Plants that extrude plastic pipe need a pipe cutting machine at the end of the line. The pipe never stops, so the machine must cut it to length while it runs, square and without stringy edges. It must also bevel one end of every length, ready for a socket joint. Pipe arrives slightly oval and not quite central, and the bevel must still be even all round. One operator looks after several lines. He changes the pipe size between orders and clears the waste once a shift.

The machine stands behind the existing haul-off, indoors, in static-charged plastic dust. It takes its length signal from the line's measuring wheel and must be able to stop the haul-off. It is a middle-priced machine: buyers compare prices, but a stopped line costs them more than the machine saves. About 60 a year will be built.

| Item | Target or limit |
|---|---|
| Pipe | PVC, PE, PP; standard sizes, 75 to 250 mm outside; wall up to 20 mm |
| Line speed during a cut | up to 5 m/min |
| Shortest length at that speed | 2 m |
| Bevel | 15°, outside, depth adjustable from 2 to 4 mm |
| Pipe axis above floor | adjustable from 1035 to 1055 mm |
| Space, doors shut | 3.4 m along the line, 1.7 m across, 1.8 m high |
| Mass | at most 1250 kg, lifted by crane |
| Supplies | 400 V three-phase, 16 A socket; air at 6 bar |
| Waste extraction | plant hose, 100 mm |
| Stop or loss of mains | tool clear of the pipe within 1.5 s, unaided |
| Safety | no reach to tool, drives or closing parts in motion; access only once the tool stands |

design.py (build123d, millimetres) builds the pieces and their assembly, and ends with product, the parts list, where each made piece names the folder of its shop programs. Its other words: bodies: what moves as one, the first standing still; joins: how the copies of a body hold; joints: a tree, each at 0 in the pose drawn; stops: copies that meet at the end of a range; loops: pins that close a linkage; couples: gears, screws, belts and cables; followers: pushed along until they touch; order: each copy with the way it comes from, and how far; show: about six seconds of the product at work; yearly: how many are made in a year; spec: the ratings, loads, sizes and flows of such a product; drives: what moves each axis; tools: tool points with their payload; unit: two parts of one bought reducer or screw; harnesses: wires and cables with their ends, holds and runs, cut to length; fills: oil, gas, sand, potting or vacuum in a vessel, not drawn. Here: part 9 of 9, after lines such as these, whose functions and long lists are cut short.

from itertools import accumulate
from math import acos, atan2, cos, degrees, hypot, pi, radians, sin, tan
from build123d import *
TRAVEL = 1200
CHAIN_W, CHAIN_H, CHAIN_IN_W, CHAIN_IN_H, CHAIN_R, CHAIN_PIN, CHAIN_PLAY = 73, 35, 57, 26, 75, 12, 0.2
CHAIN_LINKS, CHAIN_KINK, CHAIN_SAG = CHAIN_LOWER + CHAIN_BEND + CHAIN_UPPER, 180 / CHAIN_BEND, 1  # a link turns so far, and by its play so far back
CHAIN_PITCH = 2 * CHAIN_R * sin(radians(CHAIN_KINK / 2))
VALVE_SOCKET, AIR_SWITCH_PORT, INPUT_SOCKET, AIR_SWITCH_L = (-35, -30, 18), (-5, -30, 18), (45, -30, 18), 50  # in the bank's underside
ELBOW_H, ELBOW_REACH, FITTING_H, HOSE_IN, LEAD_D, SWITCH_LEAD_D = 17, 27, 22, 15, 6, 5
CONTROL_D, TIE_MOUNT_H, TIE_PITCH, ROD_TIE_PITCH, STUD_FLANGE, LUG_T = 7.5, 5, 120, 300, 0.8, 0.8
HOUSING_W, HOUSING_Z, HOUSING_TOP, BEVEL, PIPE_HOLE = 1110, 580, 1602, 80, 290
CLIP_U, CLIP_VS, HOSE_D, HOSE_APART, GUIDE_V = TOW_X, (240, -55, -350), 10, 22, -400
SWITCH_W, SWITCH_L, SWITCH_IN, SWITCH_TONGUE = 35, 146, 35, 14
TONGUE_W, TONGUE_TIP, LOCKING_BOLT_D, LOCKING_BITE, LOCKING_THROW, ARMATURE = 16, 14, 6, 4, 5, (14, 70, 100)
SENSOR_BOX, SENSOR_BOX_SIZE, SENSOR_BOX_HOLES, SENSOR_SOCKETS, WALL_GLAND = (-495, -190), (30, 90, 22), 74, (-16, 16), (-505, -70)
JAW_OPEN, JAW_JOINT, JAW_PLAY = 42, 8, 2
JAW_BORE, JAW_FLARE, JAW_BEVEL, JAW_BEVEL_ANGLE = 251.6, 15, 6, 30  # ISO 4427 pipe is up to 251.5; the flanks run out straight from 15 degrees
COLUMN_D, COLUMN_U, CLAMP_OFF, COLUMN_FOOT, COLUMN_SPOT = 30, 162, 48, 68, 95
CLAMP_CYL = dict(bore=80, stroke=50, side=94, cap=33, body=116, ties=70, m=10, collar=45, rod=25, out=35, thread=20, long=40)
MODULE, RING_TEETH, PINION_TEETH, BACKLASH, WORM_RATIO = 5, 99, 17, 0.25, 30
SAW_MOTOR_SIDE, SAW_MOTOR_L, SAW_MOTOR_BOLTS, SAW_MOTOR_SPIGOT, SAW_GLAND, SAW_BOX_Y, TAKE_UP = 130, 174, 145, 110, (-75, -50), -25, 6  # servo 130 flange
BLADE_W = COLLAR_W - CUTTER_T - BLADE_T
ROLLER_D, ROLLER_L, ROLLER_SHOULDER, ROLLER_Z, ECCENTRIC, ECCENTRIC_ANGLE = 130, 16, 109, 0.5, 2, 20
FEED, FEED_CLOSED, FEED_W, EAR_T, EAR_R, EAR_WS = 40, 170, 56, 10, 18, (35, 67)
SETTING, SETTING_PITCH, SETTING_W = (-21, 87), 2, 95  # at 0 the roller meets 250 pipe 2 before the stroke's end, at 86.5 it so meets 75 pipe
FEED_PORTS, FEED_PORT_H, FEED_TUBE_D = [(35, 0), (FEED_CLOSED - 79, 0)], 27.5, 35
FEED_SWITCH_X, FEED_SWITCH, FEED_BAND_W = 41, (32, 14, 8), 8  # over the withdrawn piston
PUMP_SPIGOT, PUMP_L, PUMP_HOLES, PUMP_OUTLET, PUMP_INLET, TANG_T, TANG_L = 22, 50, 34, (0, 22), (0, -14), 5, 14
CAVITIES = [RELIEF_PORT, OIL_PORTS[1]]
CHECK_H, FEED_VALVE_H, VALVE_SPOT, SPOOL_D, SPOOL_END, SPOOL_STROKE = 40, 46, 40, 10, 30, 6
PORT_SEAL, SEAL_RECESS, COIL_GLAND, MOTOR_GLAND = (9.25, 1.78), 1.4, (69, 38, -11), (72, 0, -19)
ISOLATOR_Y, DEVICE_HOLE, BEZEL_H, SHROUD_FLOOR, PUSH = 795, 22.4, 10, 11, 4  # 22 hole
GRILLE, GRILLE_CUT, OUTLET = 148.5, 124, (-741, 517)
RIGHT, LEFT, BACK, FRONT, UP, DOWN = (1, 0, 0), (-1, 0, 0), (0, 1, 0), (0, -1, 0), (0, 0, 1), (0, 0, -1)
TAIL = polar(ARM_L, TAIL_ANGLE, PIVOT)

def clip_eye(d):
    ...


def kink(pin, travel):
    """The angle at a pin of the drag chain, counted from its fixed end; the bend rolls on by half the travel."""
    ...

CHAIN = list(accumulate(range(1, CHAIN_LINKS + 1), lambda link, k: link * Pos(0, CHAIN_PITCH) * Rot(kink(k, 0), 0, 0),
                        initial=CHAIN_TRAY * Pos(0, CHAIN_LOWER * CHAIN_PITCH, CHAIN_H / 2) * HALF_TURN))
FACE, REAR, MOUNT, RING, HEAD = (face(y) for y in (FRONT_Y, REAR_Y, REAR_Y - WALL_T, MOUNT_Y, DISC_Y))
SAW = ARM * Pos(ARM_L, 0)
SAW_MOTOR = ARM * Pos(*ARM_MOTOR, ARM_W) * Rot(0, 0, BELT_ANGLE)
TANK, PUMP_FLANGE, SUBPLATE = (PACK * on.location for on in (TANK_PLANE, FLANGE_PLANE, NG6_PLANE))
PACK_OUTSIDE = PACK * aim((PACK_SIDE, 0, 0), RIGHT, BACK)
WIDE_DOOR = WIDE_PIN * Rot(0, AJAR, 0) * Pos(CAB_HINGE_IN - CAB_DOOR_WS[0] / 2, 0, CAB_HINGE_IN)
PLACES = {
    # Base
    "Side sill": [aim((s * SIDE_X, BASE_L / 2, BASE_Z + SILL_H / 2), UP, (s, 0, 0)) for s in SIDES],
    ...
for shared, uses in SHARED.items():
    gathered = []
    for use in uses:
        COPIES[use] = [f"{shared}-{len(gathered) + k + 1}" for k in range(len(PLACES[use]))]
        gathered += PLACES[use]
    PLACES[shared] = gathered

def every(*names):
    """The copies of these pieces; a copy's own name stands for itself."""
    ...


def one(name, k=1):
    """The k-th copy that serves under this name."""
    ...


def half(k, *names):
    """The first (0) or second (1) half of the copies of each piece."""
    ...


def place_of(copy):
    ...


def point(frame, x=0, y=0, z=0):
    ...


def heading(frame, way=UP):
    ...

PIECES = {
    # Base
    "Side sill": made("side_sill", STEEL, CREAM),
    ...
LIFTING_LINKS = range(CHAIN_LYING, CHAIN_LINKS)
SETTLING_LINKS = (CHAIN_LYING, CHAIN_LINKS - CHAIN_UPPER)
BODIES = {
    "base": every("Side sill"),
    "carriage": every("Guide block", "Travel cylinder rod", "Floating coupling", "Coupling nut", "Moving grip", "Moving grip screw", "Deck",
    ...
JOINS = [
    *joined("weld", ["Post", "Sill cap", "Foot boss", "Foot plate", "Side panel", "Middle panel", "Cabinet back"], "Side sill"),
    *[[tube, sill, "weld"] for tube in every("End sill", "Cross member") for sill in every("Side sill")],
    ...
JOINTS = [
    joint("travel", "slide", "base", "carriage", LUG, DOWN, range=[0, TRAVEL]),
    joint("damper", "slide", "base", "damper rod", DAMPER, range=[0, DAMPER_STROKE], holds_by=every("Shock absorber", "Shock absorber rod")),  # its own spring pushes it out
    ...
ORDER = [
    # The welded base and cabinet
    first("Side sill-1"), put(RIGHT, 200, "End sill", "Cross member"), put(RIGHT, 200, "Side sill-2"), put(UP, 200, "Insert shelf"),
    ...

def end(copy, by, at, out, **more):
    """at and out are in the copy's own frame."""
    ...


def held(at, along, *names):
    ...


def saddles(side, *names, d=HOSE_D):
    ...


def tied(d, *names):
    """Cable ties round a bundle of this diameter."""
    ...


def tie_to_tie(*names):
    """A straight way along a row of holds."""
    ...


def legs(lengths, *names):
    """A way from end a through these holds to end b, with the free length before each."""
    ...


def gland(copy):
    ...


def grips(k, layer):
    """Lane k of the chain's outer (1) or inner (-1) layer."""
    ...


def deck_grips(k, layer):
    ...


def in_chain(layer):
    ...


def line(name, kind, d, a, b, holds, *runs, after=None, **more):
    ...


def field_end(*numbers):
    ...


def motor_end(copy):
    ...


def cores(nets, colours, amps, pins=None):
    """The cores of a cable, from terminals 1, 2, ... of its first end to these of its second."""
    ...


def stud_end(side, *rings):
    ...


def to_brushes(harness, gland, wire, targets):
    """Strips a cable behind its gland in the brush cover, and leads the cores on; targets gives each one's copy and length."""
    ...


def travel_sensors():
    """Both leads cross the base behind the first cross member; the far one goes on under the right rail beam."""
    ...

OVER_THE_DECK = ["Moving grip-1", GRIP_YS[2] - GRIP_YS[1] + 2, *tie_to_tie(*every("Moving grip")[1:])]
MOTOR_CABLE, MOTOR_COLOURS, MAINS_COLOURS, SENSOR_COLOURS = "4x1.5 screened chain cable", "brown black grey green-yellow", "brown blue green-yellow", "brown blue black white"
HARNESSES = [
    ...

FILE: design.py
    line("Fan lead", "3x0.75 cable", LEAD_D, field_end(39, 40, 41), end("Filter fan-1", "ferrule", (45, 1 - GRILLE_CUT / 2, -35), FRONT, row=heading(WIDE_DOOR, RIGHT), pitch=5),
         tied(LEAD_D, "Fan tie mount", "Door tie mount"),
         ["a", 215, [-685, 700, 200], *tie_to_tie(*every("Fan tie mount")[:-1]), 160, every("Fan tie mount")[-1], 310, *every("Door tie mount"), 165, "b"], cores=cores("6L1 N PE", MAINS_COLOURS, 0.12)),
    line("Encoder lead", "6x0.25 screened cable", LEAD_D, field_end(26, 23, 24, 25, 27, 28), end("Encoder plug-1", "mould", (0, 0, 0), DOWN), gland("Lead gland-4"),
         ["a", 480, [-705, 740, 205], [-720, 540, 200], "Lead gland-4", 255, [-750, 478, 12], [-822, 515, 5], "b"], cores=cores("+24V 0V ENC_A ENC_B LINE1 LINE2", SENSOR_COLOURS + " grey pink", 0.1)),
    line("Valve lead", "8x0.25 cable", LEAD_D, field_end(*range(7, 15)), end("Valve bank-1", "M12 8", VALVE_SOCKET, FRONT), gland("Lead gland-1"),
         ["a", 290, [-705, 875, 235], "Lead gland-1", 510, [-445, 1010, 280], [-450, 1245, 215], "b"],
         cores=cores("CLAMP1 CLAMP2 UNCLAMP TRAVEL RETURN 0V +24V AIR", "white green yellow grey pink blue brown red", 0.4)),
    line("Pressure switch lead", "2x0.5 cable", SWITCH_LEAD_D, end("Valve bank-1", "M12 4", INPUT_SOCKET, FRONT), end("Pressure switch-1", "M12 4", (0, 0, AIR_SWITCH_L), UP),
         {}, ["a", 145, "b"], cores=[["+24V", "1", "1", "brown", 0.02], ["AIR", "4", "4", "black", 0.02]]),
    travel_sensors(),
    line("Orbit motor cable", MOTOR_CABLE, HOSE_D, motor_end("Orbit inverter-1"), end("Orbit motor case-1", "screw", (0, 117, -34), UP),
         gland(one("Cabinet gland", 2)) | saddles(-1, "Tray clip") | grips(3, 1) | deck_grips(3, 1) | saddles(1, one("Rear clip", 3), one("Rear clip", 4)),
         ["a", 595, [-745, 260, 175], [-745, 109, 280], one("Cabinet gland", 2), 265, *tie_to_tie("Tray clip"), 550, [-412, 1130, 325], [-407, 1200, 385], "Fixed grip-1"], in_chain(1),
         [*OVER_THE_DECK, 495, [-330, 865, 630], one("Rear clip", 3), 300, one("Rear clip", 4), 505, [330, 1000, 1020], "b"], cores=cores("U2 V2 W2 PE", MOTOR_COLOURS, 2.6)),
    to_brushes(line("Saw cable", MOTOR_CABLE, HOSE_D, motor_end("Saw inverter-1"), None,
                    gland(one("Cabinet gland", 1)) | saddles(1, "Tray clip") | grips(0, 1) | deck_grips(0, 1) | gland(one("Brush gland")),
                    ["a", 370, [-715, 170, 195], [-700, 109, 270], one("Cabinet gland", 1), 265, *tie_to_tie("Tray clip"), 550, [-430, 1130, 325], [-438, 1200, 385], "Fixed grip-1"], in_chain(1),
                    [*OVER_THE_DECK, 400, [-410, 950, 660], one("Brush gland"), 26, "b"], cores=cores("U1 V1 W1 PE", MOTOR_COLOURS, 4.8)),
               one("Brush gland"), "1.5 mm2", {"Brush holder-1": 140, "Brush holder-2": 145, "Brush holder-3": 125, "Brush holder-8": 110}),
    to_brushes(line("Pump cable", "5x0.75 chain cable", CONTROL_D, field_end(*range(34, 39)), None,
                    gland("Control gland-2") | grips(3, -1) | deck_grips(3, -1) | gland(one("Pump gland")),
                    ["a", 530, [-700, 735, 215], [-745, 900, 330], "Control gland-2", 395, [-455, 1000, 375], [-415, 1160, 385], "Fixed grip-1"], in_chain(-1),
                    [*OVER_THE_DECK, 345, [-370, 930, 650], one("Pump gland"), 26, "b"], cores=cores("PUMP FEED SIGNAL N PE", "brown black grey blue green-yellow", 1.6)),
               one("Pump gland"), "0.75 mm2", {"Brush holder-4": 130, "Brush holder-5": 110, "Brush holder-6": 110, "Brush holder-7": 100, "Head earth stud-1": 125}),
    line("Head signals", "8x0.5 chain cable", CONTROL_D, field_end(*range(15, 23)), end("Sensor box-1", "mould", (0, -SENSOR_BOX_SIZE[1] / 2, 10), FRONT),
         gland("Control gland-1") | grips(0, -1) | deck_grips(0, -1),
         ["a", 400, [-695, 825, 220], [-725, 910, 300], "Control gland-1", 440, [-460, 1000, 360], [-450, 1160, 385], "Fixed grip-1"], in_chain(-1),
         [*OVER_THE_DECK, 285, [-470, 835, 670], "b"], cores=cores("+24V ORBIT STOP1 S12 STOP2 S22 UNLOCK 0V", "brown black white green yellow grey pink blue", 0.2)),
    line("Orbit sensor lead", "3x0.5 cable", LEAD_D, end("Sensor box-1", "M12 4", (0, SENSOR_SOCKETS[0], SENSOR_BOX_SIZE[2]), UP), end(one("Orbit sensor"), "M12 4", (0, 0, -95), DOWN),
         tied(LEAD_D, "Wall tie mount"), legs((315, 170), "Wall tie mount"), cores=[[net, pin, pin, colour, 0.02] for net, pin, colour in zip(("+24V", "0V", "ORBIT"), "134", SENSOR_COLOURS.split())]),
    line("Door switch lead", "6x0.25 cable", LEAD_D, end("Sensor box-1", "M12 8", (0, SENSOR_SOCKETS[1], SENSOR_BOX_SIZE[2]), UP, fitted_in_place=True, keyed="yellow plug"),
         end("Door switch-1", "M12 8", (0, SWITCH_TONGUE - SWITCH_L, SWITCH_W / 2), FRONT), gland(one("Wall gland")),
         ["a", 165, one("Wall gland"), 400, "b"], cores=cores("STOP1 S12 STOP2 S22 UNLOCK 0V", "white green yellow grey pink blue", 0.2)),
    line("Saw motor lead", MOTOR_CABLE, HOSE_D, stud_end(1, 0, 1, 2, 7), end("Saw motor case-1", "screw", (SAW_GLAND[0], SAW_BOX_Y - 22, SAW_GLAND[1]), BACK, row=heading(SAW_MOTOR)),
         gland(one("Saw gland")) | held((SAW_GLAND[0], SAW_BOX_Y + 35, SAW_GLAND[1]), BACK, "Saw motor case"), legs((88, 325, 55), "Saw gland", "Saw motor case"),
         after=one("Disc clip screw", 1), cores=cores("U1 V1 W1 PE", MOTOR_COLOURS, 4.8)),
    line("Pump lead", "3x1 cable", CONTROL_D, stud_end(-1, 3, 6, 7), end("Pump motor case-1", "screw", MOTOR_GLAND, UP),
         gland(one("Pack gland", 2)) | saddles(1, "Rim clip", d=CONTROL_D), legs((85, 140, 140, 125, 150), one("Pack gland", 2), "Rim clip"),
         after=one("Disc clip screw", 1), cores=cores("PUMP N PE", MAINS_COLOURS, 1.5)),
    line("Feed valve lead", "3x1 cable", CONTROL_D, stud_end(-1, 4, 6, 7), end("Feed valve coil-1", "screw", COIL_GLAND, DOWN),
         gland(one("Pack gland", 1)) | saddles(-1, "Rim clip-1", "Rim clip-2", d=CONTROL_D), legs((80, 160, 145, 265), one("Pack gland", 1), "Rim clip-1", "Rim clip-2"),
         after=one("Disc clip screw", 1), cores=cores("FEED N PE", MAINS_COLOURS, 0.1)),
    line("Feed switch lead", "2x0.5 cable", SWITCH_LEAD_D, stud_end(1, 5, 3),
         end("Feed switch-1", "lead", (FEED_SWITCH_X + 10, FEED_SWITCH[1] / 2, -(FEED_TUBE_D + FEED_SWITCH[2]) / 2), BACK),
         gland("Switch gland-1") | held(clip_eye(SWITCH_LEAD_D), BACK, "Lead clip"), legs((98, 119, 106, 211, *3 * [121], 300), "Switch gland", "Lead clip"),
         after=one("Disc clip screw", 1), cores=cores("SIGNAL PUMP", "black brown", 0.01)),
]


def carried(start, stop, seconds, moves):
    """The carriage runs while the chain rolls over link by link, from start to stop; moves gives the other joints' first and last values."""
    count, lag, steps = abs(stop - start), 2 * CHAIN_PLAY, []  # the towed chain lags by its play
    for share in (k / count for k in range(1, count + 1)):
        travel = 2 * CHAIN_PITCH * (start + share * (stop - start))
        pose = {"travel": travel} | {name: a + share * (b - a) for name, (a, b) in moves.items()}
        pose |= {f"link {k + 1}": kink(k, max(travel - lag, 0)) - kink(k, 0) for k in LIFTING_LINKS if k not in SETTLING_LINKS}
        steps.append({"move": {name: round(value, 4) + 0 for name, value in pose.items()}, "seconds": round(seconds / count, 2), "steady": True})
    return steps


product = {
    "name": "Inline planetary cutter for plastic pipe, 75 to 250 mm",
    "yearly": 60,
    "pieces": PIECES,
    "bodies": BODIES,
    "joins": JOINS[::-1],
    "joints": JOINTS,
    "stops": [
        {"joint": "travel", "at": 0, "between": ["Face plate-1", "Buffer-1"]},
        {"joint": "travel", "at": TRAVEL, "between": ["Deck-1", "Buffer-2"]},
        {"joint": "head door", "at": 0, "between": every("Head door", "Door seal")},
    ],
    "loops": [{"between": ["feed rod", "arm"], "at": point(HEAD, *TAIL, FEED_W), "axis": heading(HEAD)},
              {"between": [f"link {CHAIN_LINKS}", "carriage"], "at": point(CHAIN[-1]), "axis": heading(CHAIN[-1], RIGHT)}],
    "couples": [
        {"follows": "pinion", "drive": "orbit", "ratio": -RING_TEETH / PINION_TEETH, "between": every("Pinion", "Slewing outer ring")},
        {"follows": "worm", "drive": "pinion", "ratio": WORM_RATIO, "between": every("Gearbox worm", "Gearbox output"), "unit": True},
        {"follows": "setting", "drive": "setting screw", "ratio": SETTING_PITCH / 360, "between": every("Cylinder seat", "Setting screw")},
        {"follows": "saw motor", "drive": "saw", "between": every("Pulley", "Spindle pulley"), "belt": "Belt-1"},
    ],
    "followers": [{"joint": "damper", "between": every("Shock absorber rod", "Face plate"), "toward": 1}],
    "drives": [
        {"joint": "travel", "by": every("Travel cylinder barrel", "Travel cylinder rod"), "rated": 1680, "peak": 1870, "speed": 250, "brake": False},  # the shock absorber stops the return
        *[{"joint": name, "by": half(k, "Clamp cylinder barrel", "Clamp cylinder rod"), "rated": 2720, "peak": 3016, "speed": 100, "brake": False}
          for k, name in enumerate(("front clamp", "rear clamp"))],
        {"joint": "orbit", "by": every("Orbit motor case", "Orbit motor shaft"), "rated": 900, "peak": 1350, "speed": 48, "brake": False},
        {"joint": "feed", "by": every("Feed cylinder barrel", "Feed cylinder rod"), "rated": 870, "peak": 1470, "speed": 20, "brake": False},
        {"joint": "saw", "by": every("Saw motor case", "Saw motor shaft"), "rated": 7, "peak": 10.5, "speed": 18000, "brake": False},
        {"joint": "pump", "by": every("Pump motor case", "Pump motor shaft"), "rated": 1.25, "peak": 2, "speed": 8220, "brake": False},
        {"joint": "feed valve", "by": every("Feed valve body", "Feed valve spool"), "rated": 40, "peak": 60, "speed": 200, "brake": False},
        {"joint": "door lock", "by": every("Door switch", "Locking bolt"), "rated": 10, "peak": 15, "speed": 100, "brake": False},
    ],
    "tools": [
        {"on": "Lower jaw-1", "at": point(FACE, 0, -JAW_BORE / 2, CLAMP_OFF), "payload_kg": 100},
        {"on": "Saw blade-1", "at": point(SAW, z=BLADE_W), "payload_kg": 0},
    ],
    "fills": [{"in": "Tank tube-1", "of": "mineral oil", "litres": 0.7}],
    "harnesses": HARNESSES,
    "order": ORDER,
    "show": [
        {"move": {"front clamp": JAW_OPEN, "rear clamp": JAW_OPEN, "saw": 360, "pump": 180, "feed valve": SPOOL_STROKE}, "seconds": 0.6},
        *carried(0, 2, 0.8, {"feed": (0, FEED), "saw": (360, 1440), "pump": (180, 720)}),
        *carried(2, 9, 2.8, {"orbit": (0, 360), "copy roller": (0, 360 * 250 / ROLLER_D), "saw": (1440, 5220), "pump": (720, 2610)}),
        *carried(9, 10, 0.4, {"feed": (FEED, 0), "feed valve": (SPOOL_STROKE, 0), "saw": (5220, 5760), "pump": (2610, 2880)}),
        *carried(10, 11, 0.4, {"front clamp": (JAW_OPEN, 0), "rear clamp": (JAW_OPEN, 0)}),
        *carried(11, 0, 1.2, {}),
        {"move": {"emergency stop": PUSH}, "seconds": 0.2},
        {"move": {"door lock": LOCKING_THROW}, "seconds": 0.2},
        {"move": {"head door": 100}, "seconds": 0.8},
    ],
    "spec": {
        "size": [1600, 3000, HOUSING_TOP],
        "grams": 1100000,  # an estimate, with the oil of the feed pack
        "volts": 400,
        "watts": 4000,
        "mates": [["Spindle-1", "saw arbor 30"], ["Rail strip-1", "rail bed 30"], ["Pinion housing-1", "worm box 063 drive"],
                  ["Pinion housing-1", "housing seat 6206"], ["Spindle housing-1", "housing seat 6205"], ["Pinion-1", "keyed hub 28"],
                  ["Manifold-1", "NG6 subplate"], *[["Manifold-1", "cavity 08", point(PACK_OUTSIDE, *port), heading(PACK_OUTSIDE)] for port in CAVITIES]],
        "work": [
            {"drive": "front clamp", "by": "fluid", "out": "front clamp", "travel": CLAMP_CYL["stroke"], "newtons": 2700, "rated": 3016},
            {"drive": "travel", "by": "fluid", "out": "travel", "travel": TRAVEL, "newtons": 1000, "rated": 1680},
        ],
        "flows": [{"of": "air", "bar": 6, "in": point(place_of("Supply fitting-1"), z=3), "out": point(place_of("Supply fitting-2"), z=3),
                   "open": {"dump valve": 0}, "shut": {"dump valve": 90}, "bore": 7},
                  *[{"of": "oil", "bar": 30, "in": point(TANK, *PUMP_OUTLET, -3), "out": point(elbow, z=3), "open": {"feed valve": stroke}, "shut": {"feed valve": SPOOL_STROKE - stroke}}
                    for elbow, stroke in zip(PLACES["Pack elbow"], (SPOOL_STROKE, 0))]],
        "loads": [{"on": "Lower jaw-1", "newtons": 4000, "way": list(DOWN)}, {"on": "Spindle housing-1", "newtons": 1000}, {"in": "Manifold-1", "bar": 55}],  # the throttled rod side
    },
}
